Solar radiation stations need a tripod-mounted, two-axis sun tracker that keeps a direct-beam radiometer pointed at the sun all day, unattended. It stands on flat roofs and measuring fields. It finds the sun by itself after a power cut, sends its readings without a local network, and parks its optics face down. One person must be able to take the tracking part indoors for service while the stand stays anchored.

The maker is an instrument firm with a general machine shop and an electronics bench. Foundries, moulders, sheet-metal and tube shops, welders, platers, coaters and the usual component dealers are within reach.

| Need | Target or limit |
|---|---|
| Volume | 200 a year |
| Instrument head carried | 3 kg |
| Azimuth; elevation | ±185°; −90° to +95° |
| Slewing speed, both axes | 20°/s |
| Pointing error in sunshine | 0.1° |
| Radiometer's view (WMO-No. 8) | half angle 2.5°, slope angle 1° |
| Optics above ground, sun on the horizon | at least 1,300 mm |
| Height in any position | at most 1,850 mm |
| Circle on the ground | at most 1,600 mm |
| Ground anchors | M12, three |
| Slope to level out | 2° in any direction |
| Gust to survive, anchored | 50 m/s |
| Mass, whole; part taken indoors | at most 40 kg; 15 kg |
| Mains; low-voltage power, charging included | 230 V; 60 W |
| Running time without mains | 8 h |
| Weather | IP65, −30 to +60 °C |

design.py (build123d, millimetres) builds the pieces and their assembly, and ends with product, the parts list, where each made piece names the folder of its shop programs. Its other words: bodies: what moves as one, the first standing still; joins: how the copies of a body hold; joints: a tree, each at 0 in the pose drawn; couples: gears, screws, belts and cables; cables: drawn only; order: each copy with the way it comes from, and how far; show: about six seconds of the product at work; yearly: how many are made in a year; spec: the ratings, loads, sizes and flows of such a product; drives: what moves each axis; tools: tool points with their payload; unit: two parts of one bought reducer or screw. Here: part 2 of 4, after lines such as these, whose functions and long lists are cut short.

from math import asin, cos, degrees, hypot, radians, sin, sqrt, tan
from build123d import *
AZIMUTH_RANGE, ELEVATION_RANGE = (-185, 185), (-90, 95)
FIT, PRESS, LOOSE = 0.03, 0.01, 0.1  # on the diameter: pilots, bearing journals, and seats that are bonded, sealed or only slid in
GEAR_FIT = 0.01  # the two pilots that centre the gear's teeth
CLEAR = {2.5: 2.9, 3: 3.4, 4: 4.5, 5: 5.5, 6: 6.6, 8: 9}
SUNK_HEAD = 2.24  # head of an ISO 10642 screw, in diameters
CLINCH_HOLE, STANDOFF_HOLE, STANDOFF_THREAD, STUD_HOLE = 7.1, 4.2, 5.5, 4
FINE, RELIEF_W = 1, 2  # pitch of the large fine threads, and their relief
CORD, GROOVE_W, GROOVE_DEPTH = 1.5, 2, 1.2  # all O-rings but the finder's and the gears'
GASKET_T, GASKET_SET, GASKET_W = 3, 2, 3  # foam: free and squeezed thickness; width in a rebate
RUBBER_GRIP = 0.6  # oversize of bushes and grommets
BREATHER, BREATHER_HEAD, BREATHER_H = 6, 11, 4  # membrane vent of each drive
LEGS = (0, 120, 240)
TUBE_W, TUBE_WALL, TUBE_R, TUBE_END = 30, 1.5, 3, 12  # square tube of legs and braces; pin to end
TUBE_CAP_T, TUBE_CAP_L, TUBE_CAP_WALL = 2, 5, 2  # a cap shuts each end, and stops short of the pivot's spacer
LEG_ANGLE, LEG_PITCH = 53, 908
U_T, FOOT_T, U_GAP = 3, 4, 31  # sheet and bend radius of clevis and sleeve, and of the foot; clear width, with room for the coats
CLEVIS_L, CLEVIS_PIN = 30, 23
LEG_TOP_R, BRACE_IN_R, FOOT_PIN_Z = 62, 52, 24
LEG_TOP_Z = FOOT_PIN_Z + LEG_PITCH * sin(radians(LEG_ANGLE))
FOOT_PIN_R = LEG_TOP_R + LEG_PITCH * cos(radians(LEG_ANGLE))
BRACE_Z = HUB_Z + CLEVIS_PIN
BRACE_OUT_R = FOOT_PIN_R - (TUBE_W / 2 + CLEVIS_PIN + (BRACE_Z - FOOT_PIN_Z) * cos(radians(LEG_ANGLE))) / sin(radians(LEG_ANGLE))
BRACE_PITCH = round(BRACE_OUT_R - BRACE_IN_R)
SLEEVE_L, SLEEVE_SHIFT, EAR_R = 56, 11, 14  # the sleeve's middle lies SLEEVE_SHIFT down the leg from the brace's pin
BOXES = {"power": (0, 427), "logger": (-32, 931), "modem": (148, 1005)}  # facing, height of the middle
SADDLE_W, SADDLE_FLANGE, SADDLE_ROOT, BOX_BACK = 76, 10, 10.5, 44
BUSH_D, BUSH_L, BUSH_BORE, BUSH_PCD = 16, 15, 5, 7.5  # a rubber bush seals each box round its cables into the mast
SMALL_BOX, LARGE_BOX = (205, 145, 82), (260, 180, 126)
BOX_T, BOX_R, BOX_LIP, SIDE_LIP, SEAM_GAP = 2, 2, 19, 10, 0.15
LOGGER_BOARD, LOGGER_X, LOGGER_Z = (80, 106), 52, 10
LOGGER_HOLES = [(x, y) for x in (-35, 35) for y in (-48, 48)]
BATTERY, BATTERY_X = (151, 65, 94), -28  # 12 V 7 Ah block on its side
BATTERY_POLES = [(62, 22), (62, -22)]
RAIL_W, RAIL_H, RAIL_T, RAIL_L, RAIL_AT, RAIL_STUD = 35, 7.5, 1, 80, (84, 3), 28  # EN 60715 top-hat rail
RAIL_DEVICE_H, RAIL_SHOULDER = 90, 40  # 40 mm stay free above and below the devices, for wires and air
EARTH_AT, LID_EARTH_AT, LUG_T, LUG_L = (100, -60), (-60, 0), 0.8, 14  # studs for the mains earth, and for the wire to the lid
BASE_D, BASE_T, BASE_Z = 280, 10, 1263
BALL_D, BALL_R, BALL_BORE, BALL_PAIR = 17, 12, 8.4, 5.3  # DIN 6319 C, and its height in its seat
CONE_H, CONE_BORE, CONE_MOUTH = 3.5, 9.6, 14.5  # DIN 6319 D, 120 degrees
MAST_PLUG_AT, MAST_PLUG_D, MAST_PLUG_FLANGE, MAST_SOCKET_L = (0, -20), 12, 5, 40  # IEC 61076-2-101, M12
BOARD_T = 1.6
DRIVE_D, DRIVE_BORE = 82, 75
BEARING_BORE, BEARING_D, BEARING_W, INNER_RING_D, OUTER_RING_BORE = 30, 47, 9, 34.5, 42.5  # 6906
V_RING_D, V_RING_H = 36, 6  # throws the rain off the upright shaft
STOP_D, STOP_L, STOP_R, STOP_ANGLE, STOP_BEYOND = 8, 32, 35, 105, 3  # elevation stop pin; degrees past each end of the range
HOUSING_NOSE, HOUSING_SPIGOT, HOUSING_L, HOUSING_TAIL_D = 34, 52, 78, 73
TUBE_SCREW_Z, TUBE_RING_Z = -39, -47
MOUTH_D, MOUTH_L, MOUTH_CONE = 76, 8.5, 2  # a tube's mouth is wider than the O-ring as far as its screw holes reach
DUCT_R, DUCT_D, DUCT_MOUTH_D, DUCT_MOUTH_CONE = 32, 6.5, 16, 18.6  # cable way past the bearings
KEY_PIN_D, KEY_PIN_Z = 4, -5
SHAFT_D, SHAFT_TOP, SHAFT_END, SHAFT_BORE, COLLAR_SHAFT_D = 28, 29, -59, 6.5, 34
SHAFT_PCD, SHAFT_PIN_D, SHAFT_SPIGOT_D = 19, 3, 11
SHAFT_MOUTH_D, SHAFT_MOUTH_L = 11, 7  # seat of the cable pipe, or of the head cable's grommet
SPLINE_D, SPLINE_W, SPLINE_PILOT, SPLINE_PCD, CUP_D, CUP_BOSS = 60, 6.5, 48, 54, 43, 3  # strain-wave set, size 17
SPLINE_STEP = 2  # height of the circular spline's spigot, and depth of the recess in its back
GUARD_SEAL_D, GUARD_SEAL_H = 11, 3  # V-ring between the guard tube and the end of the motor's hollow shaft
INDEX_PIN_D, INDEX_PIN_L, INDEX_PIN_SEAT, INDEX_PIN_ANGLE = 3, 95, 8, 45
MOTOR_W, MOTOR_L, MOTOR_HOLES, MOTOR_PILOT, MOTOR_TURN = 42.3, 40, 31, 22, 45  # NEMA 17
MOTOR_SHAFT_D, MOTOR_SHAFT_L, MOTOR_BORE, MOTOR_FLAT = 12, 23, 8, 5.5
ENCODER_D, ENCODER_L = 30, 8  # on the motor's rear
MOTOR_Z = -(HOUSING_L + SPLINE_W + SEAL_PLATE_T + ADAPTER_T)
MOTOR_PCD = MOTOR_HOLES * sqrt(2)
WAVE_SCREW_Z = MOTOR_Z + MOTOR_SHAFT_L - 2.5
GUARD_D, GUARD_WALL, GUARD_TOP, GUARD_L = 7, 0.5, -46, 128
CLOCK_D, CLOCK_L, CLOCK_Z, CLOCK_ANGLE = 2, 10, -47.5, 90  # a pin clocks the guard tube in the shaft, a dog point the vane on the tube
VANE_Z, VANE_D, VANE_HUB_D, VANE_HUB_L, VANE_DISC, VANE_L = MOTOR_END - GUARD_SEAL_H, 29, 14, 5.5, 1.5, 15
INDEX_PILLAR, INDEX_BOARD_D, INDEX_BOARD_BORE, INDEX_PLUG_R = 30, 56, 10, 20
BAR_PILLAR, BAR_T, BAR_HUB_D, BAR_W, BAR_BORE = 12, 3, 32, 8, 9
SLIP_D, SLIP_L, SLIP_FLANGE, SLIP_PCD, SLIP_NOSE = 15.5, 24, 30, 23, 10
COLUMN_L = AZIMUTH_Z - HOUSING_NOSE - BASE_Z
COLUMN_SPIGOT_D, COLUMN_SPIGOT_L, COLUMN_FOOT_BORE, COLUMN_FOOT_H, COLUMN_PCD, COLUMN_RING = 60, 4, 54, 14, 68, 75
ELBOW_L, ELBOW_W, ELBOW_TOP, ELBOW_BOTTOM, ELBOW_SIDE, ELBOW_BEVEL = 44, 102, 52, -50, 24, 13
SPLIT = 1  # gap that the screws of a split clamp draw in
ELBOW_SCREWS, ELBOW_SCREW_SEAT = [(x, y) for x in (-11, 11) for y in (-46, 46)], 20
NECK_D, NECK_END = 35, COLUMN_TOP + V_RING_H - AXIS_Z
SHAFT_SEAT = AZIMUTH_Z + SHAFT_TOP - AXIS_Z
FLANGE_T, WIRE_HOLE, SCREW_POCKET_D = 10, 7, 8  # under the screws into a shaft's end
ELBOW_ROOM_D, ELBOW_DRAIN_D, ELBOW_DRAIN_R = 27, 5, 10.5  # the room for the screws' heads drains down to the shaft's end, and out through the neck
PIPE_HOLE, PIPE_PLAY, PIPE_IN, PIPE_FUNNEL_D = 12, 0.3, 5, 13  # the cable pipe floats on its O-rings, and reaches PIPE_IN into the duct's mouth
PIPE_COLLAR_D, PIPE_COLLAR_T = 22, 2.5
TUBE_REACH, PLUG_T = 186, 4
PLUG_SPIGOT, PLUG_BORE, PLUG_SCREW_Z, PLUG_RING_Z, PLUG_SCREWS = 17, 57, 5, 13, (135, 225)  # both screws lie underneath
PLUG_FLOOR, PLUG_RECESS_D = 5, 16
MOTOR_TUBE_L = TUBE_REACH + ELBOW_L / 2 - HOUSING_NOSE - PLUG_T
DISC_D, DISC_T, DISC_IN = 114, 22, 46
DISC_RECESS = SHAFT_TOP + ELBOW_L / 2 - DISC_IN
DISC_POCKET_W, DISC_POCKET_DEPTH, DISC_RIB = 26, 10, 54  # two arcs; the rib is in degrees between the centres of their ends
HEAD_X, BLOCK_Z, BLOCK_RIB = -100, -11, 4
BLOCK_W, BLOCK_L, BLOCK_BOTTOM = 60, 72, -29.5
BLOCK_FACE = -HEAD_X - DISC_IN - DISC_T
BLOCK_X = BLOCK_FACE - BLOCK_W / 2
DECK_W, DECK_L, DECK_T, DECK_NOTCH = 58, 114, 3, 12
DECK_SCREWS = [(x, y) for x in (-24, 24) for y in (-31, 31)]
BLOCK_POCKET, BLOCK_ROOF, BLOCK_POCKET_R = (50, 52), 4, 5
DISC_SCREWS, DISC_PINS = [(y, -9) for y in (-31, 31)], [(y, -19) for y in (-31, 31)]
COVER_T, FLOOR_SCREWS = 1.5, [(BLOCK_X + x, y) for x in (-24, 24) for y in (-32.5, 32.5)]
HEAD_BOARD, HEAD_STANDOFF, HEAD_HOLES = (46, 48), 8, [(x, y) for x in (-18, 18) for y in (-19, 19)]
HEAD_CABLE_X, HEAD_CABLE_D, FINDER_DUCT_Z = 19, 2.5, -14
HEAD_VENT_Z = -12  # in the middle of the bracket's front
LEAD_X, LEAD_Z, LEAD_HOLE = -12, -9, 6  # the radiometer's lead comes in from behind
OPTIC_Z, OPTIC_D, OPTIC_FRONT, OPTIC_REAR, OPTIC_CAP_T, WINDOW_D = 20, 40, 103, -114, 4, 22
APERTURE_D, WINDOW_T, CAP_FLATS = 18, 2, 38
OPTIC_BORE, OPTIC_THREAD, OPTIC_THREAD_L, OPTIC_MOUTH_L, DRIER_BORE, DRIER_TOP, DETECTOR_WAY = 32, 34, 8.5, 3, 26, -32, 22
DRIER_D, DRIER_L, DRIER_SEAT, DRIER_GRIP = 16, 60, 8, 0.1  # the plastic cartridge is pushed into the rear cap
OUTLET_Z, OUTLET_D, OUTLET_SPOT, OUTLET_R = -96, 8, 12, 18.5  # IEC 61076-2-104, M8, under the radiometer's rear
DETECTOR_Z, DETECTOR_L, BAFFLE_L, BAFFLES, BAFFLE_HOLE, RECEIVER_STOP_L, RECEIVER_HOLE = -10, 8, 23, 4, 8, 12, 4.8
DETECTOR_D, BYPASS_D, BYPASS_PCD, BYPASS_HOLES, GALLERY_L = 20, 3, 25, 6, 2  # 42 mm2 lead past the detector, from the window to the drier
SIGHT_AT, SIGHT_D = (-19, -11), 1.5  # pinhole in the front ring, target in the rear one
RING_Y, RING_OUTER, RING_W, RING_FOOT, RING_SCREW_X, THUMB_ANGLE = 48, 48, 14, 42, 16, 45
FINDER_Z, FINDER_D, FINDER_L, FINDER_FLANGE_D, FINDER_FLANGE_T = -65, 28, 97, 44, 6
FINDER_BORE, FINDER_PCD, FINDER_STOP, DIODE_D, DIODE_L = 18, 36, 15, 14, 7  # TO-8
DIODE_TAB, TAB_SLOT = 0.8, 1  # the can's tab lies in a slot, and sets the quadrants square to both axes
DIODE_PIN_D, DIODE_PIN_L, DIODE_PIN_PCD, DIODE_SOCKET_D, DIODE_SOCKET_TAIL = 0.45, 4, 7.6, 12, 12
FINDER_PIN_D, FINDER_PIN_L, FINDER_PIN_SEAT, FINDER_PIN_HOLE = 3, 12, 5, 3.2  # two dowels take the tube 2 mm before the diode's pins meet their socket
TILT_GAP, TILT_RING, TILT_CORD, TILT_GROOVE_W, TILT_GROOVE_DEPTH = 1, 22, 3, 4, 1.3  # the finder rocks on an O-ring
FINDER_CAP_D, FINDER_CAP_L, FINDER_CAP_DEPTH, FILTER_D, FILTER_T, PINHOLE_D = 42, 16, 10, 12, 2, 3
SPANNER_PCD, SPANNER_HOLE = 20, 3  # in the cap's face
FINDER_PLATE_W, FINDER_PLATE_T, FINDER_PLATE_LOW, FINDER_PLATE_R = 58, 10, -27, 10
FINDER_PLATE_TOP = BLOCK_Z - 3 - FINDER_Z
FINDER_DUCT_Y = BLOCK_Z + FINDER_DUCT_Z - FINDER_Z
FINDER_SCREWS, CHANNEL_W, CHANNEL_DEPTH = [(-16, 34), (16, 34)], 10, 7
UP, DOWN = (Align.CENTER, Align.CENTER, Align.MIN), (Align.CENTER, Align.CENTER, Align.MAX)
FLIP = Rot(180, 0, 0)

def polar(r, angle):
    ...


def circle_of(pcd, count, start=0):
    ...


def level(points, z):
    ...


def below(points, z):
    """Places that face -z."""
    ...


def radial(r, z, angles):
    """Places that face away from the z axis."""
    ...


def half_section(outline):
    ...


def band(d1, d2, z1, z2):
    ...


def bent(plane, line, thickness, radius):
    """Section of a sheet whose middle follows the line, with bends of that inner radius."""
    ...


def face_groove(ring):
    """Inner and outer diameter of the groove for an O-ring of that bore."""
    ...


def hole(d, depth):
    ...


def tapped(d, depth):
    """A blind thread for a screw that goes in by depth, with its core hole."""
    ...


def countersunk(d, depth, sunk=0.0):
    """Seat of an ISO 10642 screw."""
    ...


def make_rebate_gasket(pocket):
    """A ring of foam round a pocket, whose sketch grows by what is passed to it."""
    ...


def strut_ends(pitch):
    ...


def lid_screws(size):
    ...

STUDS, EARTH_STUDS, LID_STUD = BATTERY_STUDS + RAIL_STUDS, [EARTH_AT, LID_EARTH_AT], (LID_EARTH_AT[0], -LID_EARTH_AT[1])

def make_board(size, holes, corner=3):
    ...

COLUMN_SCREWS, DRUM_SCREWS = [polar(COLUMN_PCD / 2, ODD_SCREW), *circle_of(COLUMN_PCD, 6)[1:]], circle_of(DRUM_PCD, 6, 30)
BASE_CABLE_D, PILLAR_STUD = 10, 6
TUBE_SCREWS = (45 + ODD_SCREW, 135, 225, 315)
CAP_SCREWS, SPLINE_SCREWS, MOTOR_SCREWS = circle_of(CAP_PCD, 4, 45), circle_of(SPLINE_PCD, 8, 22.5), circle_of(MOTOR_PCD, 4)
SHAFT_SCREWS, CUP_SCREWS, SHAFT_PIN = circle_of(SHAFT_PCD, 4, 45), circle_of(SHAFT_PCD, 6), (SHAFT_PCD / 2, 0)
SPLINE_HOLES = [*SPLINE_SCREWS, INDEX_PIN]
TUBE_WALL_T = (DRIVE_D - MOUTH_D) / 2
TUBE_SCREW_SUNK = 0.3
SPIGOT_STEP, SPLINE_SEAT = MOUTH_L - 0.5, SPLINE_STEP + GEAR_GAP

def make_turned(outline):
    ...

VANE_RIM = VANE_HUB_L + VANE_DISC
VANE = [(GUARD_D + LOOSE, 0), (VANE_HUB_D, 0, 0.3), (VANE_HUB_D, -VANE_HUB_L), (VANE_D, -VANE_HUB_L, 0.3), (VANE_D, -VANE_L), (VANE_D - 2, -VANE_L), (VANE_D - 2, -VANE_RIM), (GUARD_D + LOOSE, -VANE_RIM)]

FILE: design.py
def make_index_vane():
    """Half a rim darkens the light barrier on one side of home; the next index mark of the motor's encoder is home itself."""
    with BuildPart() as vane:
        revolve(half_section(VANE), Axis.Z)
        with Locations((0, -VANE_D / 2, -VANE_RIM)):
            Box(2 * VANE_D, VANE_D, VANE_L, align=DOWN, mode=Mode.SUBTRACT)
        with Locations(*radial(VANE_HUB_D / 2, -VANE_HUB_L / 2, [CLOCK_ANGLE])):
            hole(3, VANE_HUB_D / 2)
    return vane.part


def make_index_board():
    """Its underside faces the motor. The notch in its rim takes the index pin."""
    with BuildPart() as board:
        with BuildSketch():
            Circle(INDEX_BOARD_D / 2)
            Circle(INDEX_BOARD_BORE / 2, mode=Mode.SUBTRACT)
            with Locations(*MOTOR_SCREWS):
                Circle(1.6, mode=Mode.SUBTRACT)
            with Locations(polar(INDEX_BOARD_D / 2, -INDEX_PIN_ANGLE)):
                SlotCenterToCenter(INDEX_BOARD_D - SPLINE_PCD, CLEAR[3], rotation=-INDEX_PIN_ANGLE, mode=Mode.SUBTRACT)
        extrude(amount=BOARD_T)
    return board.part


SLIP_SCREWS, BAR_SCREWS = circle_of(SLIP_PCD, 3, 90), circle_of(MOTOR_PCD, 2)


def bar_outline():
    with BuildSketch() as outline:
        Circle(BAR_HUB_D / 2)
        SlotCenterToCenter(MOTOR_PCD, BAR_W)
        Circle(BAR_BORE / 2, mode=Mode.SUBTRACT)
    return outline.sketch


def make_slip_ring_bar():
    with BuildPart() as bar:
        extrude(bar_outline(), amount=BAR_T)
        with Locations(*level(BAR_SCREWS, BAR_T)):
            hole(CLEAR[3], BAR_T)
        with Locations(*level(SLIP_SCREWS, BAR_T)):
            hole(2.5, BAR_T)
    return bar.part


MOUTH = [(DRIVE_BORE, -MOUTH_L - MOUTH_CONE), (MOUTH_D, -MOUTH_L), (MOUTH_D, 0, 0.5), (DRIVE_D, 0, 0.3)]
COLUMN = [*MOUTH, (DRIVE_D, -COLUMN_L, 0.3), (COLUMN_SPIGOT_D - FIT, -COLUMN_L), (COLUMN_SPIGOT_D - FIT, -COLUMN_L - COLUMN_SPIGOT_L, 0.5),
          (COLUMN_FOOT_BORE, -COLUMN_L - COLUMN_SPIGOT_L, 0.5), (COLUMN_FOOT_BORE, COLUMN_FOOT_H - COLUMN_L, 0.5), (DRIVE_BORE, COLUMN_FOOT_H - COLUMN_L)]
MOTOR_TUBE = [*MOUTH, *[(d, -MOTOR_TUBE_L - z, *edge) for d, z, *edge in reversed(MOUTH)]]
PLUG_RECESS = BREATHER_H + 0.5 - PLUG_T
END_PLUG = [(PLUG_BORE, PLUG_SPIGOT, 0.5), (DRIVE_BORE - LOOSE, PLUG_SPIGOT, 0.5), (DRIVE_BORE - LOOSE, SPIGOT_STEP + MOUTH_CONE), (MOUTH_D - LOOSE, SPIGOT_STEP), (MOUTH_D - LOOSE, 0),
            (DRIVE_D, 0, 0.3), (DRIVE_D, -PLUG_T, 1.5), (PLUG_RECESS_D, -PLUG_T), (PLUG_RECESS_D, PLUG_RECESS), (BREATHER, PLUG_RECESS), (BREATHER, PLUG_FLOOR), (PLUG_BORE, PLUG_FLOOR)]
PLUG_GROOVE = (DRIVE_BORE - 2 * GROOVE_DEPTH, PLUG_RING_Z - GROOVE_W / 2, PLUG_RING_Z + GROOVE_W / 2)
TUBE_SCREW_SEATS, PLUG_SCREW_SEATS = radial(DRIVE_D / 2, TUBE_SCREW_Z + HOUSING_NOSE, TUBE_SCREWS), radial(DRIVE_D / 2, PLUG_SCREW_Z - MOTOR_TUBE_L, PLUG_SCREWS)


def make_column():
    with BuildPart() as column:
        revolve(half_section(COLUMN), Axis.Z)
        revolve(band(*face_groove(COLUMN_RING), -COLUMN_L, GROOVE_DEPTH - COLUMN_L), Axis.Z, mode=Mode.SUBTRACT)
        with Locations(*TUBE_SCREW_SEATS):
            countersunk(3, 2 * TUBE_WALL_T, TUBE_SCREW_SUNK)
        with Locations(*below(COLUMN_SCREWS, -COLUMN_L)):
            tapped(4, 18 - BASE_T)
    return column.part


def make_motor_tube():
    with BuildPart() as tube:
        revolve(half_section(MOTOR_TUBE), Axis.Z)
        with Locations(*TUBE_SCREW_SEATS, *PLUG_SCREW_SEATS):
            countersunk(3, 2 * TUBE_WALL_T, TUBE_SCREW_SUNK)
    return tube.part


def make_end_plug():
    """Comes out for the plugs on the elevation index board: an M6 screw in the vent's place draws it."""
    with BuildPart() as plug:
        revolve(half_section(END_PLUG), Axis.Z)
        revolve(band(PLUG_GROOVE[0], DRIVE_BORE, *PLUG_GROOVE[1:]), Axis.Z, mode=Mode.SUBTRACT)
        with Locations(*radial(MOUTH_D / 2, PLUG_SCREW_Z, PLUG_SCREWS)):
            tapped(3, 5.5)
    return plug.part


# ================================================================ elbow: x along the elevation axis
KEY_PIN_X, ELBOW_FLOOR = -ELBOW_L / 2 - KEY_PIN_Z, SHAFT_SEAT + FLANGE_T


def saddle_outline():
    y, low = ELBOW_W / 2, ELBOW_BOTTOM + ELBOW_BEVEL
    with BuildSketch(Plane.YZ) as outline:
        Polygon((-y, -SPLIT / 2), (-y, low), (ELBOW_BEVEL - y, ELBOW_BOTTOM), (y - ELBOW_BEVEL, ELBOW_BOTTOM), (y, low), (y, -SPLIT / 2), align=None)
        Circle(DRIVE_D / 2, mode=Mode.SUBTRACT)
    return outline.sketch


def make_elbow_saddle():
    with BuildPart() as saddle:
        extrude(saddle_outline(), amount=ELBOW_L / 2, both=True)
        neck = [(SHAFT_D, NECK_END, 0.4), (NECK_D, NECK_END, 0.4), (NECK_D, ELBOW_BOTTOM), (0, ELBOW_BOTTOM), (0, SHAFT_SEAT), (SHAFT_D, SHAFT_SEAT)]
        revolve(half_section(neck), Axis.Z)
        hole(PIPE_HOLE, -SHAFT_SEAT)
        hole(ELBOW_ROOM_D, -ELBOW_FLOOR)
        with Locations((-ELBOW_DRAIN_R, 0)):
            hole(ELBOW_DRAIN_D, -SHAFT_SEAT)
        with Locations(*radial(ELBOW_L / 2, SHAFT_SEAT, [180])):
            hole(ELBOW_DRAIN_D, ELBOW_L / 2)
        with Locations(*SHAFT_SCREWS):
            hole(CLEAR[4], -SHAFT_SEAT)
        with Locations(*below([SHAFT_PIN], SHAFT_SEAT)):
            hole(SHAFT_PIN_D + FIT, 6)
        with Locations((KEY_PIN_X, 0)):
            hole(KEY_PIN_D, DRIVE_D / 2 + 6)
        with Locations(*level(ELBOW_SCREWS, -SPLIT / 2)):
            tapped(4, 30 - ELBOW_SCREW_SEAT - SPLIT / 2)
    return saddle.part


PIPE_FOOT, PIPE_TOP, PIPE_COLLAR_Z = SHAFT_SEAT - SHAFT_MOUTH_L, PIPE_IN - DRIVE_D / 2, -DRIVE_D / 2 - PIPE_PLAY
PIPE = [(PIPE_FUNNEL_D, PIPE_TOP), (DUCT_MOUTH_D - PIPE_PLAY, PIPE_TOP, 0.3), (DUCT_MOUTH_D - PIPE_PLAY, PIPE_COLLAR_Z), (PIPE_COLLAR_D, PIPE_COLLAR_Z, 0.3),
        (PIPE_COLLAR_D, PIPE_COLLAR_Z - PIPE_COLLAR_T, 0.3), (SHAFT_MOUTH_D - PIPE_PLAY, PIPE_COLLAR_Z - PIPE_COLLAR_T), (SHAFT_MOUTH_D - PIPE_PLAY, PIPE_FOOT, 0.5),
        (SHAFT_BORE, PIPE_FOOT, 0.3), (SHAFT_BORE, PIPE_TOP - (PIPE_FUNNEL_D - SHAFT_BORE) / 2)]
PIPE_RINGS = [(SHAFT_MOUTH_D, PIPE_FOOT + 3), (DUCT_MOUTH_D, PIPE_TOP - 2)]  # the bore that each seals in, and its level
PIPE_GROOVES = [(d - 2 * GROOVE_DEPTH, z - GROOVE_W / 2, z + GROOVE_W / 2) for d, z in PIPE_RINGS]


def make_cable_pipe():
    """Joins the azimuth shaft's bore to the elevation drive's duct, with an O-ring in each: the harness runs unbroken and dry through the elbow."""
    with BuildPart() as pipe:
        revolve(half_section(PIPE), Axis.Z)
        for d, z1, z2 in PIPE_GROOVES:
            revolve(band(d, DUCT_MOUTH_D, z1, z2), Axis.Z, mode=Mode.SUBTRACT)
    return pipe.part


def elbow_cap_outline():
    y = ELBOW_W / 2
    with BuildSketch(Plane.YZ) as outline:
        with BuildLine():
            Polyline((-y, ELBOW_SIDE), (-y, SPLIT / 2), (y, SPLIT / 2), (y, ELBOW_SIDE))
            ThreePointArc((y, ELBOW_SIDE), (0, ELBOW_TOP), (-y, ELBOW_SIDE))
        make_face()
        Circle(DRIVE_D / 2, mode=Mode.SUBTRACT)
    return outline.sketch


def make_elbow_cap():
    with BuildPart() as cap:
        extrude(elbow_cap_outline(), amount=ELBOW_L / 2, both=True)
        with Locations(*level(ELBOW_SCREWS, ELBOW_TOP)):
            hole(SCREW_POCKET_D, ELBOW_TOP - ELBOW_SCREW_SEAT)
            hole(CLEAR[4], ELBOW_TOP)
    return cap.part


# ================================================================ head
DISC = [(WIRE_HOLE, DISC_T), (DISC_D, DISC_T, 1), (DISC_D, 0, 1), (SHAFT_D, 0, 0.5), (SHAFT_D, DISC_RECESS), (WIRE_HOLE, DISC_RECESS)]
DISC_SCREW_HOLES, DISC_PIN_HOLES = ([(BLOCK_Z + z, y) for y, z in places] for places in (DISC_SCREWS, DISC_PINS))
STOP_SHORT = 2 * degrees(asin((DISC_POCKET_W - STOP_D) / 4 / STOP_R)) - STOP_BEYOND  # from the range's end back to the centre of the arc's end
STOP_ARC = (STOP_ANGLE - ELEVATION_RANGE[1] + STOP_SHORT, STOP_ANGLE - ELEVATION_RANGE[0] - STOP_SHORT)
DISC_ARCS = [STOP_ARC, (STOP_ARC[1] + DISC_RIB, STOP_ARC[0] + 360 - DISC_RIB)]


def disc_pocket(start, end):
    with BuildSketch() as pocket:
        with BuildLine(mode=Mode.PRIVATE) as path:
            CenterArc((0, 0), STOP_R, start, end - start)
        SlotArc(path.edges()[0], DISC_POCKET_W)
    return pocket.sketch


def make_head_disc():
    """The stop pin runs in the longer pocket, and meets its ends."""
    with BuildPart() as disc:
        revolve(half_section(DISC), Axis.Z)
        for arc in DISC_ARCS:
            extrude(disc_pocket(*arc), amount=DISC_POCKET_DEPTH, dir=(0, 0, 1), mode=Mode.SUBTRACT)
        with Locations(*level(SHAFT_SCREWS, DISC_T)):
            hole(SCREW_POCKET_D, DISC_T - DISC_RECESS - FLANGE_T)
            hole(CLEAR[4], DISC_T)
        with Locations(*below([SHAFT_PIN], DISC_RECESS)):
            hole(SHAFT_PIN_D + FIT, 6)
        with Locations(*level(DISC_SCREW_HOLES, DISC_T)):
            hole(CLEAR[5], DISC_T)
        with Locations(*level(DISC_PIN_HOLES, DISC_T)):
            hole(SHAFT_PIN_D, 5)
    return disc.part


FINDER_PLATE_SCREWS = [(x, FINDER_Z + y - BLOCK_Z) for x, y in FINDER_SCREWS]
BLOCK_WALL = (BLOCK_L - BLOCK_POCKET[1]) / 2
HEAD_VENT = Pos(0, -BLOCK_L / 2, HEAD_VENT_Z) * Rot(90, 0, 0)


def block_outline():
    with BuildSketch() as outline:
        with Locations((BLOCK_X, 0)):
            RectangleRounded(BLOCK_W, BLOCK_L, 2)
    return outline.sketch


def block_pocket(grow=0):
    with BuildSketch() as pocket:
        with Locations((BLOCK_X, 0)):
            RectangleRounded(BLOCK_POCKET[0] + 2 * grow, BLOCK_POCKET[1] + 2 * grow, BLOCK_POCKET_R + grow)
    return pocket.sketch


def make_head_gasket():
    return make_rebate_gasket(block_pocket)


def make_head_bracket():
    """Two ribs carry the deck, over a room for the head board."""
    with BuildPart() as bracket:
        extrude(Pos(0, 0, BLOCK_RIB) * block_outline(), amount=BLOCK_BOTTOM - BLOCK_RIB)
        Box(2 * BLOCK_W, BLOCK_POCKET[1], BLOCK_RIB, align=UP, mode=Mode.SUBTRACT)
        extrude(Pos(0, 0, -BLOCK_ROOF) * block_pocket(), amount=BLOCK_BOTTOM, mode=Mode.SUBTRACT)
        extrude(Pos(0, 0, BLOCK_BOTTOM) * block_pocket(GASKET_W), amount=GASKET_SET, mode=Mode.SUBTRACT)
        with Locations(*level(DECK_SCREWS, BLOCK_RIB)):
            tapped(3, 8 - DECK_T)
        with Locations((HEAD_CABLE_X, 0)):
            hole(WIRE_HOLE, BLOCK_ROOF)
        with Locations(*below(FLOOR_SCREWS, BLOCK_BOTTOM)):
            tapped(3, 6 - COVER_T)
        with Locations(*[Pos(BLOCK_FACE, y, z) * Rot(0, 90, 0) for y, z in DISC_SCREWS]):
            tapped(5, 20 - DISC_T + DISC_POCKET_DEPTH)
        with Locations(*[Pos(BLOCK_FACE, y, z) * Rot(0, 90, 0) for y, z in DISC_PINS]):
            hole(SHAFT_PIN_D + FIT, 6)
        with Locations(*[Pos(x, BLOCK_L / 2, z) * Rot(-90, 0, 0) for x, z in FINDER_PLATE_SCREWS]):
            tapped(4, 16 - FINDER_PLATE_T - COVER_T)
        with Locations(Pos(0, BLOCK_L / 2, FINDER_DUCT_Z) * Rot(-90, 0, 0)):
            hole(WIRE_HOLE, BLOCK_WALL)
        with Locations(Pos(LEAD_X, BLOCK_L / 2, LEAD_Z) * Rot(-90, 0, 0)):
            hole(LEAD_HOLE, BLOCK_WALL)
        with Locations(HEAD_VENT):
            hole(BREATHER, BLOCK_WALL)
    return bracket.part


HEAD_STANDOFFS = [(BLOCK_X + x, y) for x, y in HEAD_HOLES]


def make_head_floor():
    with BuildPart() as floor:
        extrude(block_outline(), amount=COVER_T)
        with Locations(*level(FLOOR_SCREWS, COVER_T)):
            hole(CLEAR[3], COVER_T)
        with Locations(*level(HEAD_STANDOFFS, COVER_T)):
            hole(STANDOFF_HOLE, COVER_T)
    return floor.part


def make_head_board():
    return make_board(HEAD_BOARD, HEAD_HOLES)


RING_H = OPTIC_Z - BLOCK_Z - BLOCK_RIB - DECK_T
RING_HOLES = [(-RING_SCREW_X, 0), (RING_SCREW_X, 0)]
RING_SCREWS = [(x, y) for y in (-RING_Y, RING_Y) for x, _ in RING_HOLES]
THUMB_WAY = Rot(0, THUMB_ANGLE, 0)


def make_deck():
    with BuildPart() as deck:
        with BuildSketch():
            RectangleRounded(DECK_W, DECK_L, 4)
            with Locations((HEAD_CABLE_X + DECK_NOTCH, 0)):
                SlotCenterToCenter(2 * DECK_NOTCH, DECK_NOTCH, mode=Mode.SUBTRACT)
            with Locations(*DECK_SCREWS):
                Circle(CLEAR[3] / 2, mode=Mode.SUBTRACT)
            with Locations(*RING_SCREWS):
                Circle(CLEAR[4] / 2, mode=Mode.SUBTRACT)
        extrude(amount=DECK_T)
    return deck.part


def ring_outline():
    with BuildSketch(Plane.XZ) as outline:
        with BuildLine():
            Polyline((-RING_OUTER / 2, 0), (-RING_FOOT / 2, -RING_H), (RING_FOOT / 2, -RING_H), (RING_OUTER / 2, 0))
            ThreePointArc((RING_OUTER / 2, 0), (0, RING_OUTER / 2), (-RING_OUTER / 2, 0))
        make_face()
    return outline.sketch


def make_tube_ring():
    with BuildPart() as ring:
        extrude(ring_outline(), amount=RING_W / 2, both=True)
        with Locations(Pos(0, -RING_W / 2, 0) * Rot(90, 0, 0)):
            hole(OPTIC_D + LOOSE, RING_W)
        with Locations(Pos(SIGHT_AT[0], -RING_W / 2, SIGHT_AT[1]) * Rot(90, 0, 0)):
            hole(SIGHT_D, RING_W)
        with Locations(*below(RING_HOLES, -RING_H)):
            tapped(4, 8 - DECK_T)
        with Locations(THUMB_WAY * Pos(0, 0, RING_OUTER / 2)):
            hole(4, RING_OUTER / 2)
    return ring.part


CAP_PLUG_L, CAP_GAP = 9, 0.3  # the front cap seats on the baffles, not on the tube
CAP_RELIEF = (OPTIC_THREAD - 1.5, -OPTIC_MOUTH_L, RELIEF_W - OPTIC_MOUTH_L)  # it is the O-ring's groove too
OPTIC_MOUTH_D = CAP_RELIEF[0] + 2 * GROOVE_DEPTH
FRONT_THREAD_START, REAR_THREAD_START = OPTIC_FRONT - OPTIC_MOUTH_L, OPTIC_REAR + OPTIC_MOUTH_L
FRONT_THREAD_END, REAR_THREAD_END = OPTIC_FRONT - OPTIC_THREAD_L, OPTIC_REAR + OPTIC_THREAD_L
OPTIC_TUBE = [(OPTIC_MOUTH_D, OPTIC_FRONT, 0.5), (OPTIC_D, OPTIC_FRONT, 0.3), (OPTIC_D, OPTIC_REAR, 0.3), (OPTIC_MOUTH_D, OPTIC_REAR, 0.5), (OPTIC_MOUTH_D, REAR_THREAD_START),
              (OPTIC_THREAD, REAR_THREAD_START), (OPTIC_THREAD, REAR_THREAD_END + RELIEF_W), (DRIER_BORE, REAR_THREAD_END + RELIEF_W, 0.3), (DRIER_BORE, DRIER_TOP),
              (DETECTOR_WAY, DRIER_TOP), (DETECTOR_WAY, DETECTOR_Z), (OPTIC_BORE, DETECTOR_Z), (OPTIC_BORE, FRONT_THREAD_END - RELIEF_W), (OPTIC_THREAD, FRONT_THREAD_END - RELIEF_W),
              (OPTIC_THREAD, FRONT_THREAD_START), (OPTIC_MOUTH_D, FRONT_THREAD_START)]
OPTIC_RELIEFS = [(OPTIC_THREAD + 0.4, FRONT_THREAD_END - RELIEF_W, FRONT_THREAD_END), (OPTIC_THREAD + 0.4, REAR_THREAD_END, REAR_THREAD_END + RELIEF_W)]


def make_radiometer_tube():
    with BuildPart() as tube:
        revolve(half_section(OPTIC_TUBE), Axis.Z)
        for relief in OPTIC_RELIEFS:
            revolve(band(OPTIC_BORE, *relief), Axis.Z, mode=Mode.SUBTRACT)
        with Locations(*radial(OPTIC_D / 2, OUTLET_Z, [-90])):
            hole(OUTLET_SPOT, OPTIC_D / 2 - OUTLET_R)
            hole(OUTLET_D, OPTIC_D / 2)
    return tube.part


WINDOW_SEAT = OPTIC_CAP_T - WINDOW_T  # the window lies flush, and holds no rain
FRONT_CAP = [(WINDOW_D + LOOSE, OPTIC_CAP_T, 0.3), (OPTIC_D, OPTIC_CAP_T, 1), (OPTIC_D, 0, 0.3), (OPTIC_THREAD, 0), (OPTIC_THREAD, -CAP_PLUG_L - CAP_GAP, 0.7),
             (APERTURE_D, -CAP_PLUG_L - CAP_GAP, 0.3), (APERTURE_D, WINDOW_SEAT), (WINDOW_D + LOOSE, WINDOW_SEAT)]
REAR_CAP = [(0, OPTIC_CAP_T), (OPTIC_D, OPTIC_CAP_T, 1), (OPTIC_D, 0, 0.3), (OPTIC_THREAD, 0), (OPTIC_THREAD, -CAP_PLUG_L, 0.7),
            (DRIER_D - DRIER_GRIP, -CAP_PLUG_L, 0.5), (DRIER_D - DRIER_GRIP, DRIER_SEAT - CAP_PLUG_L), (0, DRIER_SEAT - CAP_PLUG_L)]


def make_optic_cap(outline):
    """M34 x 1, with flats for a spanner."""
    with BuildPart() as cap:
        revolve(half_section(outline), Axis.Z)
        revolve(band(CAP_RELIEF[0], OPTIC_THREAD, *CAP_RELIEF[1:]), Axis.Z, mode=Mode.SUBTRACT)
        Box(OPTIC_D, CAP_FLATS, OPTIC_D, mode=Mode.INTERSECT)
    return cap.part


def make_front_cap():
    return make_optic_cap(FRONT_CAP)


def make_rear_cap():
    return make_optic_cap(REAR_CAP)


STOP_OUTSIDE, STOP_INSIDE = OPTIC_BORE - LOOSE, OPTIC_BORE - 3
BAFFLE = [(BAFFLE_HOLE, BAFFLE_L), (STOP_OUTSIDE, BAFFLE_L, 0.3), (STOP_OUTSIDE, 0, 0.3), (STOP_INSIDE, 0), (STOP_INSIDE, BAFFLE_L - 1), (BAFFLE_HOLE, BAFFLE_L - 1)]
RECEIVER_STOP = [(RECEIVER_HOLE, RECEIVER_STOP_L), (STOP_OUTSIDE, RECEIVER_STOP_L, 0.3), (STOP_OUTSIDE, 0, 0.3), (STOP_INSIDE, 0), (STOP_INSIDE, GALLERY_L),
                 (DETECTOR_D + LOOSE, GALLERY_L, 0.3), (DETECTOR_D + LOOSE, DETECTOR_L), (DETECTOR_D - 4, DETECTOR_L), (DETECTOR_D - 4, RECEIVER_STOP_L - 1), (RECEIVER_HOLE, RECEIVER_STOP_L - 1)]
BYPASS = level(circle_of(BYPASS_PCD, BYPASS_HOLES), RECEIVER_STOP_L)


def make_baffle():
    return make_turned(BAFFLE)


def make_receiver_stop():
    """Holds the thermopile behind its stop. Its holes, outside the beam, lead into a gallery that is open to the drier."""
    with BuildPart() as stop:
        revolve(half_section(RECEIVER_STOP), Axis.Z)
        with Locations(*BYPASS):
            hole(BYPASS_D, RECEIVER_STOP_L)
    return stop.part


FINDER_TUBE_SCREWS, FINDER_PINS = circle_of(FINDER_PCD, 3, 30), circle_of(FINDER_PCD, 3, 90)[1:]
FINDER_TUBE = [(FINDER_BORE, FINDER_L, 0.3), (FINDER_D, FINDER_L, 0.7), (FINDER_D, FINDER_FLANGE_T), (FINDER_FLANGE_D, FINDER_FLANGE_T, 0.5), (FINDER_FLANGE_D, 0, 0.3),
               (DIODE_D + LOOSE, 0, 0.2), (DIODE_D + LOOSE, DIODE_L), (DIODE_D - 4, DIODE_L), (DIODE_D - 4, FINDER_STOP), (FINDER_BORE, FINDER_STOP)]
TAB_SLOT_END = DIODE_D / 2 + DIODE_TAB
FINDER_RELIEF = (FINDER_D - 1.5, FINDER_L - FINDER_CAP_DEPTH, FINDER_L - FINDER_CAP_DEPTH + RELIEF_W)

def make_finder_tube():
    """Its three screws draw it onto an O-ring and aim it, by up to 0.8 degree, until the sun's spot stays on the radiometer's sight."""
    with BuildPart() as tube:
        revolve(half_section(FINDER_TUBE), Axis.Z)
        revolve(band(FINDER_RELIEF[0], FINDER_D, *FINDER_RELIEF[1:]), Axis.Z, mode=Mode.SUBTRACT)
        with Locations(*level(FINDER_TUBE_SCREWS, FINDER_FLANGE_T)):
            hole(3, FINDER_FLANGE_T)
        with Locations(*level(FINDER_PINS, FINDER_FLANGE_T)):
            hole(FINDER_PIN_HOLE, FINDER_FLANGE_T)
        with BuildSketch():
            with Locations((TAB_SLOT_END / 2, 0)):
                SlotCenterToCenter(TAB_SLOT_END, TAB_SLOT)
        extrude(amount=TAB_SLOT, mode=Mode.SUBTRACT)
    return tube.part


FINDER_CAP_TOP = FINDER_CAP_L - FINDER_CAP_DEPTH
FINDER_CAP = [(FILTER_D + LOOSE, FINDER_CAP_TOP), (FINDER_CAP_D, FINDER_CAP_TOP, 1.5), (FINDER_CAP_D, -FINDER_CAP_DEPTH, 1), (FINDER_D, -FINDER_CAP_DEPTH), (FINDER_D, 0),
              (PINHOLE_D, 0), (PINHOLE_D, FINDER_CAP_TOP - FILTER_T), (FILTER_D + LOOSE, FINDER_CAP_TOP - FILTER_T)]
FINDER_CAP_RELIEF = (FINDER_D + 0.4, -RELIEF_W, 0)
SPANNER_HOLES = level(circle_of(SPANNER_PCD, 2, 90), FINDER_CAP_TOP)


def make_finder_cap():
    """Its pinhole throws the sun's spot on the quadrant diode. M28 x 1, for a pin spanner, set with thread sealant."""
    with BuildPart() as cap:
        revolve(half_section(FINDER_CAP), Axis.Z)
        revolve(band(FINDER_D - 1, *FINDER_CAP_RELIEF), Axis.Z, mode=Mode.SUBTRACT)
        with Locations(*SPANNER_HOLES):
            hole(SPANNER_HOLE, FINDER_CAP_TOP / 2)
    return cap.part


def finder_plate_outline():
    with BuildSketch() as outline:
        with Locations((0, FINDER_PLATE_LOW)):
            Rectangle(FINDER_PLATE_W, FINDER_PLATE_TOP - FINDER_PLATE_LOW, align=(Align.CENTER, Align.MIN))
        fillet(outline.vertices().group_by(Axis.Y)[0], FINDER_PLATE_R)
        fillet(outline.vertices().group_by(Axis.Y)[-1], 2)
    return outline.sketch


def finder_channel():
    with BuildSketch() as channel_sketch:
        with Locations((0, FINDER_DUCT_Y / 2)):
            SlotCenterToCenter(FINDER_DUCT_Y, CHANNEL_W, rotation=90)
    return channel_sketch.sketch


def finder_holes(depth):
    with Locations(*level(FINDER_SCREWS, depth)):
        hole(CLEAR[4], depth)
    with Locations(*level(FINDER_TUBE_SCREWS, depth)):
        hole(CLEAR[3], depth)
    with Locations((LEAD_X, BLOCK_Z + LEAD_Z - FINDER_Z, depth)):
        hole(LEAD_HOLE, depth)


TILT_GROOVE = (TILT_RING + TILT_CORD - TILT_GROOVE_W, TILT_RING + TILT_CORD + TILT_GROOVE_W)


def make_finder_plate():
    with BuildPart() as plate:
        extrude(finder_plate_outline(), amount=FINDER_PLATE_T)
        extrude(finder_channel(), amount=CHANNEL_DEPTH, mode=Mode.SUBTRACT)
        revolve(band(*TILT_GROOVE, FINDER_PLATE_T - TILT_GROOVE_DEPTH, FINDER_PLATE_T), Axis.Z, mode=Mode.SUBTRACT)
        with Locations((0, 0, FINDER_PLATE_T)):
            hole(DIODE_SOCKET_D, FINDER_PLATE_T)
        with Locations((0, FINDER_DUCT_Y, FINDER_PLATE_T)):
            hole(WIRE_HOLE, FINDER_PLATE_T)
        with Locations(*level(FINDER_PINS, FINDER_PLATE_T)):
            hole(FINDER_PIN_D, FINDER_PIN_SEAT + 1)
        finder_holes(FINDER_PLATE_T)
    return plate.part


def make_finder_cover():
    with BuildPart() as cover:
        extrude(finder_plate_outline(), amount=COVER_T)
        finder_holes(COVER_T)
    return cover.part


# ================================================================ bought parts
def hexagon(across_flats, z=0.0):
    with BuildSketch(Plane.XY.offset(z)) as section:
        RegularPolygon(across_flats / 2, 6, major_radius=False)
    return section.sketch


def make_screw(d, length, head, key, key_depth):
    """head: its outline, from the top down to the shank."""
    with BuildPart() as screw:
        revolve(half_section([(0, head[0][1]), *head, (d, -length, 0.12 * d), (0, -length)]), Axis.Z)
        extrude(hexagon(key, head[0][1]), amount=-key_depth, mode=Mode.SUBTRACT)
    return screw.part


def make_cap_screw(d, length):
    head, key = {2.5: (4.5, 2), 3: (5.5, 2.5), 4: (7, 3), 5: (8.5, 4), 6: (10, 5)}[d]
    return make_screw(d, length, [(head, d, 0.1 * d), (head, 0), (d, 0)], key, 0.55 * d)


def make_button_screw(d, length):
    head, key = {3: (5.7, 2), 4: (7.6, 2.5), 5: (9.5, 3)}[d]
    return make_screw(d, length, [(0.8 * d, 0.55 * d), (0.75 * head, 0.4 * d), (head, 0.1 * d), (head, 0), (d, 0)], key, 0.35 * d)


def make_countersunk_screw(d, length):
    return make_screw(d, length, [(SUNK_HEAD * d, 0), (d, -0.62 * d)], {3: 2, 4: 2.5}[d], 0.4 * d)


def make_set_screw(d, length):
    return make_screw(d, length, [(d, 0)], d / 2, d / 2)


DOG_SCREW_BODY = 3.25


def make_dog_screw():
    with BuildPart() as screw:
        add(make_set_screw(3, DOG_SCREW_BODY))
        with Locations((0, 0, -DOG_SCREW_BODY)):
            Cylinder(CLOCK_D / 2, 4 - DOG_SCREW_BODY, align=DOWN)
    return screw.part


def make_thumb_screw():
    return make_turned([(0, 3.5), (16, 3.5, 0.5), (16, 0, 0.5), (4, 0), (4, -6, 0.5), (0, -6)])


def make_hex_bolt(d, length, across, high):
    with BuildPart() as bolt:
        extrude(hexagon(across), amount=high)
        revolve(half_section([(0, high), (across, high), (2 * across, high - 0.3 * across), (2 * across, 0), (0, 0)]), Axis.Z, mode=Mode.INTERSECT)
        revolve(half_section([(0, 0), (d, 0), (d, -length, 0.6), (0, -length)]), Axis.Z)
    return bolt.part


def make_nut(d, across, high, collar=0.0):
    with BuildPart() as nut:
        extrude(hexagon(across), amount=high)
        if collar:
            with Locations((0, 0, high)):
                Cone(0.47 * across, 0.4 * across, collar, align=UP)
        with Locations((0, 0, high + collar)):
            hole(d, high + collar)
    return nut.part


def make_ball_washer():
    """Drawn at its place in the cone seat, which stands on z = 0."""
    centre = CONE_H - CONE_MOUTH / 2 * tan(radians(30)) + BALL_R / cos(radians(30))
    with BuildPart() as washer:
        revolve(band(BALL_BORE, BALL_D, 0, BALL_PAIR), Axis.Z)
        with Locations((0, 0, centre)):
            Sphere(BALL_R, mode=Mode.INTERSECT)
    return washer.part


def make_cone_seat():
    throat = CONE_H - (CONE_MOUTH - CONE_BORE) / 2 * tan(radians(30))
    return make_turned([(CONE_MOUTH, CONE_H), (BALL_D, CONE_H), (BALL_D, 0), (CONE_BORE, 0), (CONE_BORE, throat)])


def make_ring(bore, d, length):
    return make_turned([(bore, length), (d, length), (d, 0), (bore, 0)])


def make_pin(d, length):
    edge = min(0.1 * d, 0.4)
    return make_turned([(0, length), (d, length, edge), (d, 0, edge), (0, 0)])


def make_o_ring(bore, cord=CORD):
    with BuildPart() as ring:
        Torus((bore + cord) / 2, cord / 2)
    return ring.part


def make_v_ring():
    """Its lip is drawn 0.3 into the face that it runs on."""
    bore = SHAFT_D - RUBBER_GRIP
    return make_turned([(bore, V_RING_H), (V_RING_D - 2, V_RING_H), (V_RING_D, 2.6), (bore + 3.5, 2.4), (V_RING_D + 1, 0.3), (V_RING_D, -0.3), (bore, 2)])


def make_guard_seal():
    """A V-ring; its lip is drawn 0.3 into the end of the motor's shaft."""
    bore = GUARD_D - RUBBER_GRIP
    return make_turned([(bore, GUARD_SEAL_H), (GUARD_SEAL_D - 1, GUARD_SEAL_H), (GUARD_SEAL_D, 1.3), (bore + 2, 1.2), (GUARD_SEAL_D, 0.2), (GUARD_SEAL_D - 0.5, -0.3), (bore, 1)])


def make_tube_cap():
    shank = TUBE_W - 2 * TUBE_WALL + RUBBER_GRIP
    with BuildPart() as cap:
        with BuildSketch():
            RectangleRounded(TUBE_W, TUBE_W, TUBE_R)
        extrude(amount=TUBE_CAP_T)
        chamfer(cap.edges().group_by(Axis.Z)[-1], TUBE_CAP_T - 0.5)
        with BuildSketch():
            RectangleRounded(shank, shank, TUBE_R - TUBE_WALL + RUBBER_GRIP / 2)
            Rectangle(shank - 2 * TUBE_CAP_WALL, shank - 2 * TUBE_CAP_WALL, mode=Mode.SUBTRACT)
        extrude(amount=-TUBE_CAP_L)
    return cap.part


def pillar_thread(length):
    return min(PILLAR_STUD + 1, length - 2)


def make_pillar(length):
    with BuildPart() as pillar:
        extrude(hexagon(5), amount=-length)
        Cylinder(1.5, PILLAR_STUD, align=UP)
        with Locations(Pos(0, 0, -length) * FLIP):
            hole(3, pillar_thread(length))
    return pillar.part


def make_standoff(length):
    """Blind, so that no water passes it. The head that sinks into the sheet is left out"""
    return make_turned([(0, length - STANDOFF_THREAD), (3, length - STANDOFF_THREAD), (3, length), (STANDOFF_HOLE, length), (STANDOFF_HOLE, 0), (0, 0)])


def make_mast_plug():
    with BuildPart() as plug:
        revolve(half_section([(0, 14), (MAST_PLUG_D, 14, 0.5), (MAST_PLUG_D, -8, 0.5), (0, -8)]), Axis.Z)
        extrude(hexagon(15), amount=MAST_PLUG_FLANGE - 1)
    return plug.part


def make_mast_socket():
    return make_turned([(0, MAST_SOCKET_L), (8, MAST_SOCKET_L), (13, MAST_SOCKET_L - 12), (13, 13), (15, 13, 0.5), (15, 0, 0.5), (MAST_PLUG_D, 0), (MAST_PLUG_D, 10), (0, 10)])


def make_outlet():
    return make_turned([(0, 11), (OUTLET_D, 11, 0.5), (OUTLET_D, 2), (OUTLET_SPOT - 1, 2), (OUTLET_SPOT - 1, 0), (OUTLET_D, 0), (OUTLET_D, -5), (0, -5)])


ANGLE_SOCKET_Z, ANGLE_SOCKET_TAIL = 15, 14


def make_angle_socket():
    with BuildPart() as socket:
        revolve(half_section([(0, ANGLE_SOCKET_Z + 5), (10, ANGLE_SOCKET_Z + 5, 1.5), (10, 0, 0.5), (OUTLET_D, 0), (OUTLET_D, 7), (0, 7)]), Axis.Z)
        with Locations(*radial(0, ANGLE_SOCKET_Z, [0])):
            Cone(4, 2.5, ANGLE_SOCKET_TAIL, align=UP)
    return socket.part


DIODE_PINS = [(0, 0), *circle_of(DIODE_PIN_PCD, 4, 45)]


def make_quadrant_diode():
    with BuildPart() as diode:
        add(make_turned([(0, DIODE_L), (DIODE_D, DIODE_L, 0.4), (DIODE_D, 0), (0, 0)]))
        Box(DIODE_D / 2 + DIODE_TAB, DIODE_TAB, DIODE_TAB / 2, align=(Align.MIN, Align.CENTER, Align.MIN))
        with Locations(*DIODE_PINS):
            Cylinder(DIODE_PIN_D / 2, DIODE_PIN_L, align=DOWN)
    return diode.part


def make_diode_socket():
    """It seals the plate's hole. Its tail lies in the lead's channel, which clocks it, and the cover backs it."""
    d = DIODE_SOCKET_D + RUBBER_GRIP
    with BuildPart() as socket:
        add(make_turned([(0, TILT_GAP), (d, TILT_GAP, 0.8), (d, -FINDER_PLATE_T), (0, -FINDER_PLATE_T)]))
        with Locations((0, 0, -FINDER_PLATE_T)):
            Box(CHANNEL_W, DIODE_SOCKET_TAIL, CHANNEL_DEPTH, align=(Align.CENTER, Align.MIN, Align.MIN))
        with Locations(*level(DIODE_PINS, TILT_GAP)):
            hole(DIODE_PIN_D, DIODE_PIN_L + 1)
    return socket.part


def make_panel_part(thread, length, head, high, recess=0.0, deep=2):
    """A round fitting: its head on z = 0, its threaded body below. The O-ring under its head is left out"""
    top = [(0, high - deep), (recess, high - deep), (recess, high)] if recess else [(0, high)]
    return make_turned([*top, (head, high, min(1, high / 3)), (head, 0), (thread, 0), (thread, -length), (0, -length)])


def make_bush(bore, d, length, flange):
    return make_turned([(bore, 1.5), (flange, 1.5), (flange, 0), (d, 0), (d, -length), (bore, -length)])


BUSH_WAYS = circle_of(BUSH_PCD, 3, -90)


def make_cable_bush(ways):
    with BuildPart() as bush:
        add(make_bush(0, BUSH_D + RUBBER_GRIP, BUSH_L, BUSH_D + 6))
        with Locations(*ways):
            Hole(BUSH_BORE / 2)
    return bush.part


def make_grommet(bore, seat, length):
    return make_ring(bore, seat + RUBBER_GRIP, length)


def make_inner_ring():
    return make_turned([(BEARING_BORE, BEARING_W, 0.4), (INNER_RING_D, BEARING_W), (INNER_RING_D, 0), (BEARING_BORE, 0, 0.4)])


def make_outer_ring():
    """With its balls and seals, which stand back from the faces."""
    bore = INNER_RING_D + 0.1
    return make_turned([(bore, BEARING_W - 0.4), (OUTER_RING_BORE, BEARING_W - 0.4), (OUTER_RING_BORE, BEARING_W), (BEARING_D, BEARING_W, 0.4), (BEARING_D, 0, 0.4),
                        (OUTER_RING_BORE, 0), (OUTER_RING_BORE, 0.4), (bore, 0.4)])


def make_lip_seal(shaft, d, width):
    """Its open side is on z = 0, and its lip is drawn 0.25 into the shaft."""
    web, wall = 2 * width / 7, (d - shaft) / 4
    return make_turned([(shaft + 0.6, width), (d, width, 0.5), (d, 0), (d - wall, 0), (d - wall, width - web), (shaft + 4 * wall / 3, width - web), (shaft + wall, web / 2),
                        (shaft + 0.6, web / 2), (shaft - 0.5, web), (shaft + 0.6, 2 * web)])


CUP_END = -HOUSING_L - SPLINE_W + SPLINE_STEP


def make_flexspline():
    with BuildPart() as cup:
        revolve(half_section([(SHAFT_SPIGOT_D, SHAFT_END, 0.4), (27, SHAFT_END), (27, SHAFT_END - 0.5), (CUP_D, SHAFT_END - 0.5, 0.5), (CUP_D, CUP_END), (CUP_D - 1.2, CUP_END),
                              (CUP_D - 1.2, SHAFT_END - 1.3), (27, SHAFT_END - 1.3), (27, SHAFT_END - CUP_BOSS), (SHAFT_SPIGOT_D, SHAFT_END - CUP_BOSS)]), Axis.Z)
        with Locations(*level(CUP_SCREWS, SHAFT_END)):
            hole(CLEAR[5], CUP_BOSS)
    return cup.part


def make_circular_spline():
    front, rear = -HOUSING_L, -HOUSING_L - SPLINE_W
    with BuildPart() as spline:
        revolve(half_section([(CUP_D + 0.4, front + SPLINE_STEP), (SPLINE_PILOT - GEAR_FIT, front + SPLINE_STEP, 0.2), (SPLINE_PILOT - GEAR_FIT, front), (SPLINE_D, front, 0.3), (SPLINE_D, rear, 0.3),
                              (SPLINE_PILOT, rear, 0.3), (SPLINE_PILOT, rear + SPLINE_STEP), (CUP_D + 0.4, rear + SPLINE_STEP)]), Axis.Z)
        with Locations(*level(SPLINE_HOLES, front)):
            hole(CLEAR[3], SPLINE_W)
    return spline.part


WAVE_HUB_D = 20


def make_wave_generator():
    """Its hub stops on the end of the motor's shaft, and an Oldham coupling lets the cam centre itself."""
    end, rear = MOTOR_Z + MOTOR_SHAFT_L, CUP_END + 0.5
    with BuildPart() as cam:
        revolve(half_section([(MOTOR_BORE, end + 1), (WAVE_HUB_D, end + 1, 0.3), (WAVE_HUB_D, rear + 9), (WAVE_HUB_D + 6, rear + 9), (WAVE_HUB_D + 6, rear + 7), (CUP_D - 1.6, rear + 7, 0.4),
                              (CUP_D - 1.6, rear, 0.4), (MOTOR_SHAFT_D, rear, 0.3), (MOTOR_SHAFT_D, end), (MOTOR_BORE, end)]), Axis.Z)
        with Locations(*radial(WAVE_HUB_D / 2, WAVE_SCREW_Z, [0])):
            hole(3, WAVE_HUB_D / 2)
    return cam.part


MOTOR_TAPS = circle_of(MOTOR_PCD, 4, MOTOR_TURN)


def make_motor_stator():
    with BuildPart() as motor:
        for top, length, corner in ((0, 8, 4), (-8, MOTOR_L - 16, 6), (8 - MOTOR_L, 8, 4)):
            with BuildSketch(Plane.XY.offset(top)) as section:
                Rectangle(MOTOR_W, MOTOR_W)
                chamfer(section.vertices(), corner)
            extrude(amount=-length)
        Cylinder(MOTOR_PILOT / 2, 2, align=UP)
        with Locations((0, 0, -MOTOR_L)):
            Cylinder(ENCODER_D / 2, ENCODER_L, align=DOWN)
        with Locations((0, 0, 2)):
            hole(MOTOR_SHAFT_D + 0.1, MOTOR_L + ENCODER_L + 2)
        with Locations((0, 0, -6)):
            hole(MOTOR_PILOT + 0.4, MOTOR_L - 12)
        with Locations(*level(MOTOR_TAPS, 0), *below(MOTOR_TAPS, -MOTOR_L)):
            hole(3, 7)
    return motor.part


def make_motor_rotor():
    with BuildPart() as rotor:
        revolve(half_section([(MOTOR_BORE, MOTOR_SHAFT_L), (MOTOR_SHAFT_D, MOTOR_SHAFT_L, 0.3), (MOTOR_SHAFT_D, -6.1), (MOTOR_PILOT, -6.1), (MOTOR_PILOT, 6.1 - MOTOR_L),
                              (MOTOR_SHAFT_D, 6.1 - MOTOR_L), (MOTOR_SHAFT_D, -MOTOR_L - ENCODER_L), (MOTOR_BORE, -MOTOR_L - ENCODER_L)]), Axis.Z)
        with Locations((MOTOR_FLAT + 1, 0, MOTOR_SHAFT_L)):
            Box(2, MOTOR_SHAFT_D, 8, align=DOWN, mode=Mode.SUBTRACT)
    return rotor.part


def make_light_barrier():
    with BuildPart() as barrier:
        Box(13, 6, 10.5, align=UP)
        with Locations((0, 0, 3)):
            Box(5, 6, 8, align=UP, mode=Mode.SUBTRACT)
    return barrier.part


def make_slip_ring_case():
    with BuildPart() as case:
        revolve(half_section([(10.1, 0), (SLIP_FLANGE, 0), (SLIP_FLANGE, -2), (SLIP_D, -2), (SLIP_D, -SLIP_L), (0, -SLIP_L), (0, 2 - SLIP_L), (10.1, 2 - SLIP_L)]), Axis.Z)
        with Locations(*SLIP_SCREWS):
            hole(CLEAR[2.5], 2)
    return case.part


def make_slip_ring_rotor():
    nose = GUARD_D - 2 * GUARD_WALL - LOOSE
    return make_turned([(0, SLIP_NOSE), (nose, SLIP_NOSE, 0.4), (nose, -0.2), (10, -0.2), (10, 2.1 - SLIP_L), (0, 2.1 - SLIP_L)])


def make_block(size, edge):
    with BuildPart() as block:
        Box(*size, align=UP)
        fillet(block.edges(), edge)
    return block.part


def make_battery():
    with BuildPart() as battery:
        add(make_block(BATTERY, 2))
        with Locations(*level(BATTERY_POLES, BATTERY[2])):
            Box(4.8, 0.8, 6, align=UP)
    return battery.part


MODEM = (64, 84, 26)


def make_modem():
    with BuildPart() as modem:
        add(make_board(LOGGER_BOARD, LOGGER_HOLES))
        Box(*MODEM, align=UP)
    return modem.part


def make_rail():
    with BuildPart() as rail:
        line = [(-RAIL_W / 2, RAIL_H - 0.5), (-13, RAIL_H - 0.5), (-13, 0.5), (13, 0.5), (13, RAIL_H - 0.5), (RAIL_W / 2, RAIL_H - 0.5)]
        extrude(bent(Plane.YZ, line, RAIL_T, 0.8), amount=RAIL_L / 2, both=True)
        with Locations((-RAIL_STUD, 0, RAIL_T), (RAIL_STUD, 0, RAIL_T)):
            hole(CLEAR[4], RAIL_T)
    return rail.part


def make_rail_device(width, depth, shoulder=RAIL_SHOULDER):
    """Modular case to DIN 43880, its foot clipped on the rail's rims. Wires go in at its top and bottom faces."""
    with BuildPart() as device:
        with Locations((0, 0, RAIL_H - 3)):
            Box(width, RAIL_DEVICE_H, shoulder, align=UP)
            Box(width, 45, depth, align=UP)
            Box(width, RAIL_W - 1.2, 3, align=UP, mode=Mode.SUBTRACT)
        with Locations((0, 0, RAIL_H - 1)):
            Box(width, RAIL_W, 1, align=UP, mode=Mode.SUBTRACT)
    return device.part


def make_earth_lug():
    with BuildPart() as lug:
        with BuildSketch():
            Circle(4)
            Rectangle(4, LUG_L, align=(Align.CENTER, Align.MIN))
            Circle(2.15, mode=Mode.SUBTRACT)
        extrude(amount=LUG_T)
        with Locations((0, LUG_L - 3, 0)):
            Box(4, 6, 4, align=UP)
    return lug.part


# ================================================================ places
STILL = Pos()
LEG_SIDES = [Rot(0, 0, angle) for angle in LEGS]
LEG_TOP, BRACE_IN = Pos(LEG_TOP_R, 0, LEG_TOP_Z), Pos(BRACE_IN_R, 0, BRACE_Z)
BRACE_OUT, FOOT_PIN = Pos(BRACE_OUT_R, 0, BRACE_Z), Pos(FOOT_PIN_R, 0, FOOT_PIN_Z)
UNDER_LEG = BRACE_OUT * Rot(0, LEG_ANGLE, 0) * FLIP * Pos(0, 0, -CLEVIS_PIN)
SLEEVE_AT = UNDER_LEG * Pos(SLEEVE_SHIFT, 0, -TUBE_W - U_T)
LEG_AT = LEG_TOP * Rot(0, LEG_ANGLE, 0)
TUBE_ENDS = [strut * end for strut, pitch in ((LEG_AT, LEG_PITCH), (BRACE_IN, BRACE_PITCH)) for end in strut_ends(pitch)]
PIVOTS = [side * pin * Rot(90, 0, 0) for side in LEG_SIDES for pin in (LEG_TOP, BRACE_IN, BRACE_OUT, FOOT_PIN)]
FORK_SIDES = [U_GAP / 2 + t for _ in LEGS for t in (U_T, U_T, U_T, FOOT_T)]

MOUNTS = [Pos(0, 0, z) * Rot(0, 0, angle) * Plane.YZ.location for angle, z in BOXES.values()]
POWER_BOX, LOGGER_BOX, MODEM_BOX = BOX_PLACES = [mount * Pos(0, 0, BOX_BACK) for mount in MOUNTS]
BOX_SIZES = [LARGE_BOX, SMALL_BOX, SMALL_BOX]
LIDS = [box * Pos(0, 0, size[2] + GASKET_SET + BOX_T) for box, size in zip(BOX_PLACES, BOX_SIZES)]
LID_SCREW_PLACES = [lid * at for lid, size in zip(LIDS, BOX_SIZES) for at in level(lid_screws(size), 0)]
GASKETS = [box * Pos(0, 0, size[2]) for box, size in zip(BOX_PLACES, BOX_SIZES)]  # all foam is drawn free, on the face that it is stuck to
EARTHS = [POWER_BOX * Pos(*EARTH_AT) * Rot(0, 0, 90), POWER_BOX * Pos(*LID_EARTH_AT), LIDS[0] * FLIP * Pos(*LID_STUD) * Rot(0, 0, 180)]
